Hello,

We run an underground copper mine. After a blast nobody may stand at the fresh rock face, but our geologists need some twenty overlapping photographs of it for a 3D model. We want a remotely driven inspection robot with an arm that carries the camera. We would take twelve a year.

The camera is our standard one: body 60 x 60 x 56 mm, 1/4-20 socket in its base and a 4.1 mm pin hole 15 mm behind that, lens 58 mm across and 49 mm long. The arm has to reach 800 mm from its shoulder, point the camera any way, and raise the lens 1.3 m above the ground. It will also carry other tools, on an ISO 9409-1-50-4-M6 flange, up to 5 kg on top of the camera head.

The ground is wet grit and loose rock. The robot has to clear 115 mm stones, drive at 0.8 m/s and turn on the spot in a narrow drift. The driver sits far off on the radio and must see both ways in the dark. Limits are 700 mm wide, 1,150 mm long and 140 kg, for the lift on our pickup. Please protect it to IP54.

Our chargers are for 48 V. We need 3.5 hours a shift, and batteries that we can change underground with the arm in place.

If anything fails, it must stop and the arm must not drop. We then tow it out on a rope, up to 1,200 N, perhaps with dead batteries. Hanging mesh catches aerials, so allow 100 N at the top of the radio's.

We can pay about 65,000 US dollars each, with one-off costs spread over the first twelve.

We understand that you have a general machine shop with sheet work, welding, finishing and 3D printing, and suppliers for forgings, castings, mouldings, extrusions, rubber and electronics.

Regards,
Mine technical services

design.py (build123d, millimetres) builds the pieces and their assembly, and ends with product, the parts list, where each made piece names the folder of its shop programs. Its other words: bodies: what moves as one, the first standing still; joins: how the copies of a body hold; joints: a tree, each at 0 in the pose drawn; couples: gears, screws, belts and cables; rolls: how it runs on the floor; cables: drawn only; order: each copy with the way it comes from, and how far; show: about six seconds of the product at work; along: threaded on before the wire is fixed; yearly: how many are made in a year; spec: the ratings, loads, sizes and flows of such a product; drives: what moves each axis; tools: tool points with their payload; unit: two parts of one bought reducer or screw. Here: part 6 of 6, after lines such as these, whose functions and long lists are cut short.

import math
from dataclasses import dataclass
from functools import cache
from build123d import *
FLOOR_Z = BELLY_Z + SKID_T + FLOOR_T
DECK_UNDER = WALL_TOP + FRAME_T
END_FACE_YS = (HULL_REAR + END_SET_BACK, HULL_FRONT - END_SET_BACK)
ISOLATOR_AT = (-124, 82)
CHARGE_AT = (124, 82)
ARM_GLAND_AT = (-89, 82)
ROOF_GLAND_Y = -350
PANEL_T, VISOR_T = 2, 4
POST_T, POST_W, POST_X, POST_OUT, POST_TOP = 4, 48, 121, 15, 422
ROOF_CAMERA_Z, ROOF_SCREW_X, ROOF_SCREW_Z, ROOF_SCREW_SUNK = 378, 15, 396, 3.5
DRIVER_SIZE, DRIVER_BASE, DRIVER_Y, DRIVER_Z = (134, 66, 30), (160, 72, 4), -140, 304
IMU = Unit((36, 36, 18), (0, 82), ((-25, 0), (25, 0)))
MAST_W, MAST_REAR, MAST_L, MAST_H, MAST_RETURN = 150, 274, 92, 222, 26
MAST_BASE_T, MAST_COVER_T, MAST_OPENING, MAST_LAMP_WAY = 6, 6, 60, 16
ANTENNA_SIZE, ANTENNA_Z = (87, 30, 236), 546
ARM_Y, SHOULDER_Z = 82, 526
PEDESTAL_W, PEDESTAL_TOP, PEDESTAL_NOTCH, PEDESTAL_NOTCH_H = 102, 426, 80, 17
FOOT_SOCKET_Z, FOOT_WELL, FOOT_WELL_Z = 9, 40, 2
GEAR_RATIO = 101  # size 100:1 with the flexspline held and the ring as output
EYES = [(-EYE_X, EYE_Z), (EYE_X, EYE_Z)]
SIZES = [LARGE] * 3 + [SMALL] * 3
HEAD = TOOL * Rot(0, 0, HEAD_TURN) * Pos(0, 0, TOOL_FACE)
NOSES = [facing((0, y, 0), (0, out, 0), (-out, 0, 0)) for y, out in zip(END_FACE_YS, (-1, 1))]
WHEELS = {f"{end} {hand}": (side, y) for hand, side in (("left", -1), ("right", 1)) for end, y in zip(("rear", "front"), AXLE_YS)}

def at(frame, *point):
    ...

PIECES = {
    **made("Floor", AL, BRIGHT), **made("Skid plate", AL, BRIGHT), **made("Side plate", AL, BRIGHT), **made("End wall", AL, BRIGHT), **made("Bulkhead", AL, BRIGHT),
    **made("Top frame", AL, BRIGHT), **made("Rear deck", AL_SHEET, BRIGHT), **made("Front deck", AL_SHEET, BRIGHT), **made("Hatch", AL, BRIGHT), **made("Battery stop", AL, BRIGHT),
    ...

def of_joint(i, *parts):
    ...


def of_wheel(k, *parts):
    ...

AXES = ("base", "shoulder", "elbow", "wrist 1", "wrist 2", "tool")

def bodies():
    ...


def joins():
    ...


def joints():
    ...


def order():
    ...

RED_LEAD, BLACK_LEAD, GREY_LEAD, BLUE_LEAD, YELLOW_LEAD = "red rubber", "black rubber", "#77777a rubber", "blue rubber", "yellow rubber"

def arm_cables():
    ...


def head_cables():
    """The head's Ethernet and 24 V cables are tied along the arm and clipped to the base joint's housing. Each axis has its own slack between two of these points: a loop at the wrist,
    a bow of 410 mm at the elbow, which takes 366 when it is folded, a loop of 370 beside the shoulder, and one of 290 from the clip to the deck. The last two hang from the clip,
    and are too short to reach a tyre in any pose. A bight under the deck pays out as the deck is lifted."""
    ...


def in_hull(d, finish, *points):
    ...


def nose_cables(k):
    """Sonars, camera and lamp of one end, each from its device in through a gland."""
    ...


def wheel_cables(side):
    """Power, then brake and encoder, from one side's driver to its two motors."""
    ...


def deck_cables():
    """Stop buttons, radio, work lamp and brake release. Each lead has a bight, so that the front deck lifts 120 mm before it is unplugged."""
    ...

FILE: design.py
def hull_cables():
    (arm_x, arm_y), (switch_x, switch_y) = ARM_GLAND_AT, ISOLATOR_AT
    power = [*[in_hull(6, finish, (side * 45, -192, 324), (side * 74, -192, 324), (side * 74, -68, 324), (side * 45, -68, 324)) for side, finish in ((-1, RED_LEAD), (1, BLACK_LEAD))],
             in_hull(6, RED_LEAD, (-30, -53, 324), (-30, -25, 324), (switch_x, 5, 322), (switch_x, switch_y - 10.5, 322)),
             in_hull(6, RED_LEAD, (switch_x, switch_y + 10.5, 322), (switch_x, 146, 322), (-34, 172, 302), (-34, 209, 302)),
             in_hull(6, RED_LEAD, (-29, 258, 302), (-2, 258, 322), (-2, 221, 322)),
             *[in_hull(6, RED_LEAD, (x0, 216, 321), (x1, 216, 321)) for x0, x1 in ((27, 43), (77, 103))],
             in_hull(6, BLACK_LEAD, (30, -53, 324), (30, -25, 324), (100, 5, 322), (100, 140, 322), (136, 175, 321), (136, 266, 321), (113, 266, 321)),
             in_hull(3, RED_LEAD, (-39, 258, 301), (-61, 258, 301)),
             in_hull(3, RED_LEAD, (-66, 209, 301), (-66, 194, 301), (-66, 165, 270), (-46, 140, 250), (-46, 26, 250), (-73, -2, 228), (-73, -22, 168), (-73, -240, 168), (-25, -240, 168), (-25, -280, 168)),
             in_hull(8, BLACK_LEAD, (118, 201, 290), (118, 20, 290), (139, -30, 296), (139, -73, 296)),
             in_hull(8, BLACK_LEAD, (98, 201, 284), (98, 8, 284), (60, -14, 308), (-139, -32, 306), (-139, -73, 306)),
             in_hull(7, BLACK_LEAD, (108, 281, 290), (108, 347, 290), (108, 347, 225), (45, 300, 225), (45, 300, 190)),
             in_hull(3, BLACK_LEAD, (108, 201, 295), (108, -2, 295), (82, 4, 255), (82, -10, 160), (80, -250, 160), (30, -250, 160), (30, -280, 160)),
             in_hull(6, BLACK_LEAD, (*CHARGE_AT, DECK_UNDER - 22), (*CHARGE_AT, 308), (112, 16, 314), (0, 10, 318), (0, -53, 324)),
             in_hull(7, BLACK_LEAD, (-30, 187, 180), (-30, arm_y, 180), (arm_x, arm_y, 290), (arm_x, arm_y, PEDESTAL_TOP + FOOT_SOCKET_Z - 16)),
             in_hull(5, RED_LEAD, (-50, -340, 165), (-71, -340, 165)),
             in_hull(4, RED_LEAD, (-71, -372, 174), (-60, -372, 174), (-50, -389, 174), (-20, -389, 174), (-20, -389, 305), (-20, -364, 305)),
             in_hull(3, RED_LEAD, (-71, -376, 160), (-60, -376, 160), (-50, -388, 160), (110, -388, 160), (110, -388, 283), (110, -360, 283)),
             in_hull(4, RED_LEAD, (-80, -340, 183), (-80, -340, 202), (10, -300, 202), (30, -240, 172), (76, -240, 170), (76, -15, 170), (66, 8, 215), (47, 24, 252), (35, 345, 255), (35, 345, 284), (35, 324.5, 284)),
             in_hull(5, RED_LEAD, (-88, 302, 281), (-105, 150, 283), (-105, 20, 283), (-80, 5, 255), (-80, -20, 155), (-80, -331, 155))]
    driver_end, driver_back = (DRIVER_Y + side * DRIVER_SIZE[0] / 2 for side in (1, -1))
    stop = [in_hull(3, RED_LEAD, (-40, 315, 284), (-10, 315, 284)), *[in_hull(3, RED_LEAD, (x, 279.5, 295), (x, 238, 295)) for x in (20, 60)],
            in_hull(5, YELLOW_LEAD, (-10, 288, 296), (-102, 288, 296), (-102, 30, 296), (-122, 0, 294), (-133, -45, 292), (-133, driver_end, 292)),
            in_hull(5, YELLOW_LEAD, (74, 279.5, 288), (74, 262, 288), (86, 246, 288), (86, 190, 288), (86, 130, 306), (86, 30, 306), (133, -30, 306), (133, driver_end, 306)),
            in_hull(4, YELLOW_LEAD, (10, 324.5, 290), (10, 351, 290), (10, 351, 172), (10, 327, 172)),
            in_hull(3, YELLOW_LEAD, (0, 324.5, 284), (0, 343, 284), (0, 343, 258), (-38, 280, 258), (-38, 20, 258), (-92, -25, 296), (-92, -260, 296))]
    release = [in_hull(4, YELLOW_LEAD, (-110, 315, 286), (-124, 315, 286), (-124, 250, 296), (-109, 200, 296), (-109, 30, 296), (-126, 2, 288), (-146, -45, 290), (-146, driver_end, 290)),
               in_hull(4, YELLOW_LEAD, (-140, driver_back, 319), (-140, -228, 319), (140, -228, 319), (140, driver_back, 319)),
               in_hull(4, YELLOW_LEAD, (-55, 328, 284), (-55, 351, 284), (-55, 351, 172), (-55, 327, 172))]
    data = [in_hull(3, GREY_LEAD, (-107, -260, 310), (-107, -240, 310), (-140, -240, 310), (-140, -207, 310)),
            in_hull(3, GREY_LEAD, (-140, -207, 328), (-140, -228, 328), (140, -228, 328), (140, -207, 328)),
            in_hull(3, GREY_LEAD, (-100, -260, 284), (-100, -25, 284), (0, 15, 200), (0, ARM_Y, 200), (0, ARM_Y, FLOOR_Z + IMU.size[2])),
            in_hull(4, BLUE_LEAD, (57, -290, 288), (28, -290, 288)),
            in_hull(4, BLUE_LEAD, (104, -264, 276), (104, -25, 276), (30, 25, 180), (30, 187, 180)),
            in_hull(4, BLUE_LEAD, (POST_X, END_FACE_YS[0] - POST_OUT - POST_T, ROOF_SCREW_Z), (POST_X, ROOF_GLAND_Y, ROOF_SCREW_Z), (POST_X, ROOF_GLAND_Y, 299)),
            in_hull(5, BLUE_LEAD, (-80, 302, 281), (-99, 150, 283), (-99, 22, 283), (109, -20, 268), (109, -60, 283), (109, -264, 283)),
            in_hull(4, BLUE_LEAD, (-96, 302, 281), (-111, 150, 283), (-111, 12, 283), (102, -30, 292), (102, -264, 292)),
            in_hull(4, RED_LEAD, (-104, 302, 281), (-116, 150, 283), (-116, -20, 283), (-104, -80, 298), (-104, -260, 298))]
    return power + stop + release + data + deck_cables() + nose_cables(0) + nose_cables(1) + wheel_cables(-1) + wheel_cables(1)


product = {
    "name": "Teleoperated mine inspection robot",
    "yearly": 12,
    "pieces": PIECES,
    "bodies": bodies(),
    "joins": joins(),
    "joints": joints(),
    "couples": [{"follows": axis + " rotor", "drive": axis, "ratio": GEAR_RATIO * (1 if i >= 2 else -1), "unit": True,
                 "between": of_joint(i, "wave generator", "circular spline" if i >= 2 else "flexspline")} for i, axis in enumerate(AXES)],
    "drives": [{"joint": axis, "by": of_joint(i, "stator", "rotor"), "rated": j.rated, "peak": j.peak, "speed": 180, "brake": True} for i, (axis, j) in enumerate(zip(AXES, SIZES))]
              + [{"joint": wheel + " wheel", "by": of_wheel(k, "Wheel gearbox", "Gearbox output"), "rated": 75, "peak": 110, "speed": 258, "brake": True} for k, wheel in enumerate(WHEELS)],
    # The payload is counted on top of the head
    "tools": [{"on": "Tool flange-1", "at": at(HEAD), "payload_kg": 5}],
    "rolls": {"along": [0, 1, 0], "wheels": [[wheel + " wheel", *of_wheel(k, "Tyre")] for k, wheel in enumerate(WHEELS)]},
    "order": order(),
    "show": [{"light": True, "move": {"roll": 700}, "seconds": 1.5},
             {"move": {"base": -60, "shoulder": 25, "elbow": -15, "wrist 1": 10, "wrist 2": 0, "tool": -15}, "seconds": 1},
             {"move": {"base": -35, "shoulder": 60, "elbow": -10, "wrist 1": 50, "wrist 2": 25, "tool": -60}, "seconds": 1},
             {"move": {"base": 40, "shoulder": 10, "elbow": -50, "wrist 1": -40, "wrist 2": -25, "tool": 130}, "seconds": 1.5},
             {"move": {"roll": 0, "base": 0, "shoulder": 0, "elbow": 0, "wrist 1": 0, "wrist 2": 0, "tool": 0}, "seconds": 1.5}],
    # Supply. Two 48 V packs in parallel give 100 A; single silicone cores of 10 mm2 run through the isolator and the 80 A main fuse. The charge socket goes to the packs'
    # protection boards, which limit it to 10 A, on two cores of 1.5 mm2. The rails draw 73 A at most:
    #   48 V drive rail, 67 A, through two contactors in series and the block's branch fuses: each side's dual driver (26 A, 4 mm2) and the arm controller (15 A, 2.5 mm2)
    #   48 V service rail, 6 A, from the main fuse through the service fuse, ahead of the contactors: the converter, whose minus returns to the block's minus pole
    #   24 V rail, 10 A, from the converter through the circuit breaker, which limits each branch and trips it alone: computer and lamps 4 A, switch 2 A, safety relay and contactors 1 A,
    #     wheel brakes 3 A (4 x 11 W), head 2 A, brake release 3 A. They draw 7 A together; the brakes' branch runs in the relay's cable, and the last two in the plug block's
    #   24 V tool rail, 1 A, from the tool supply in the last cap to the capped tool socket; it is off until a tool asks for it
    # Each wheel motor has a power cable (1.5 mm2) and a brake and encoder cable from its driver; the drivers take CAN from the computer.
    # The arm controller feeds 48 V and the fieldbus through the base plug; both run from drive board to drive board through the joints' tubes. It limits the arm to 15 A,
    #   and a 10 A fuse on the elbow's board guards the wrists' leads (3 x 130 W and the tool, 8.7 A).
    #   Each board drives its motor's three phases (19 A at the peak on 1.5 mm2; wrists 5.1 A on 0.5 mm2) and its brake coil, and reads both encoder rings through the reader's header.
    # The computer switches the three lamps and reads the four sonars and the inertial sensor. The switch feeds and reads the hull's cameras and the radio.
    # The head's controller takes Ethernet and 24 V, which the head's switch cuts; it feeds and reads the survey camera, switches the ring lamp and has the aerial.
    # Stop. Both stop buttons, the radio's stop contact and the release switch's middle contact lie in series to the safety relay. It drops both contactors, and over the yellow cables it
    #   opens both torque-off channels of each driver, cuts the wheel brakes' 24 V, which no motor can feed, and tells the computer. It also opens the arm controller's stop input,
    #   which cuts the arm off the drive rail and discharges it through the chopper, so that the six coils drop. Every brake is spring-applied.
    # Release. The key switch on the mast takes 24 V from the breaker or, with the robot dead, from a pack on the recovery socket. Turned left it lifts the four wheel brakes through the drivers'
    #   release inputs, for towing. Held to the right it feeds the arm through its controller: the boards short their motors and lift the brakes, and the arm is folded by hand against that drag.
    "cables": arm_cables() + head_cables() + hull_cables(),
    "spec": {"grams": 115000,
             "volts": 48, "ip": 54, "run_hours": 3.5, "mates": [["Tool flange-1", "PCD 50"]],
             "loads": [{"on": "Tow eye-1", "newtons": 1200, "way": [0, -1, 0], "at": at(NOSES[0], *EYES[0], PANEL_T + 35)},
                       {"on": "Antenna-1", "newtons": 100, "way": [0, 1, 0], "at": [0, MAST_REAR - MAST_COVER_T - ANTENNA_SIZE[1], ANTENNA_Z + ANTENNA_SIZE[2] - 20]}]},
}
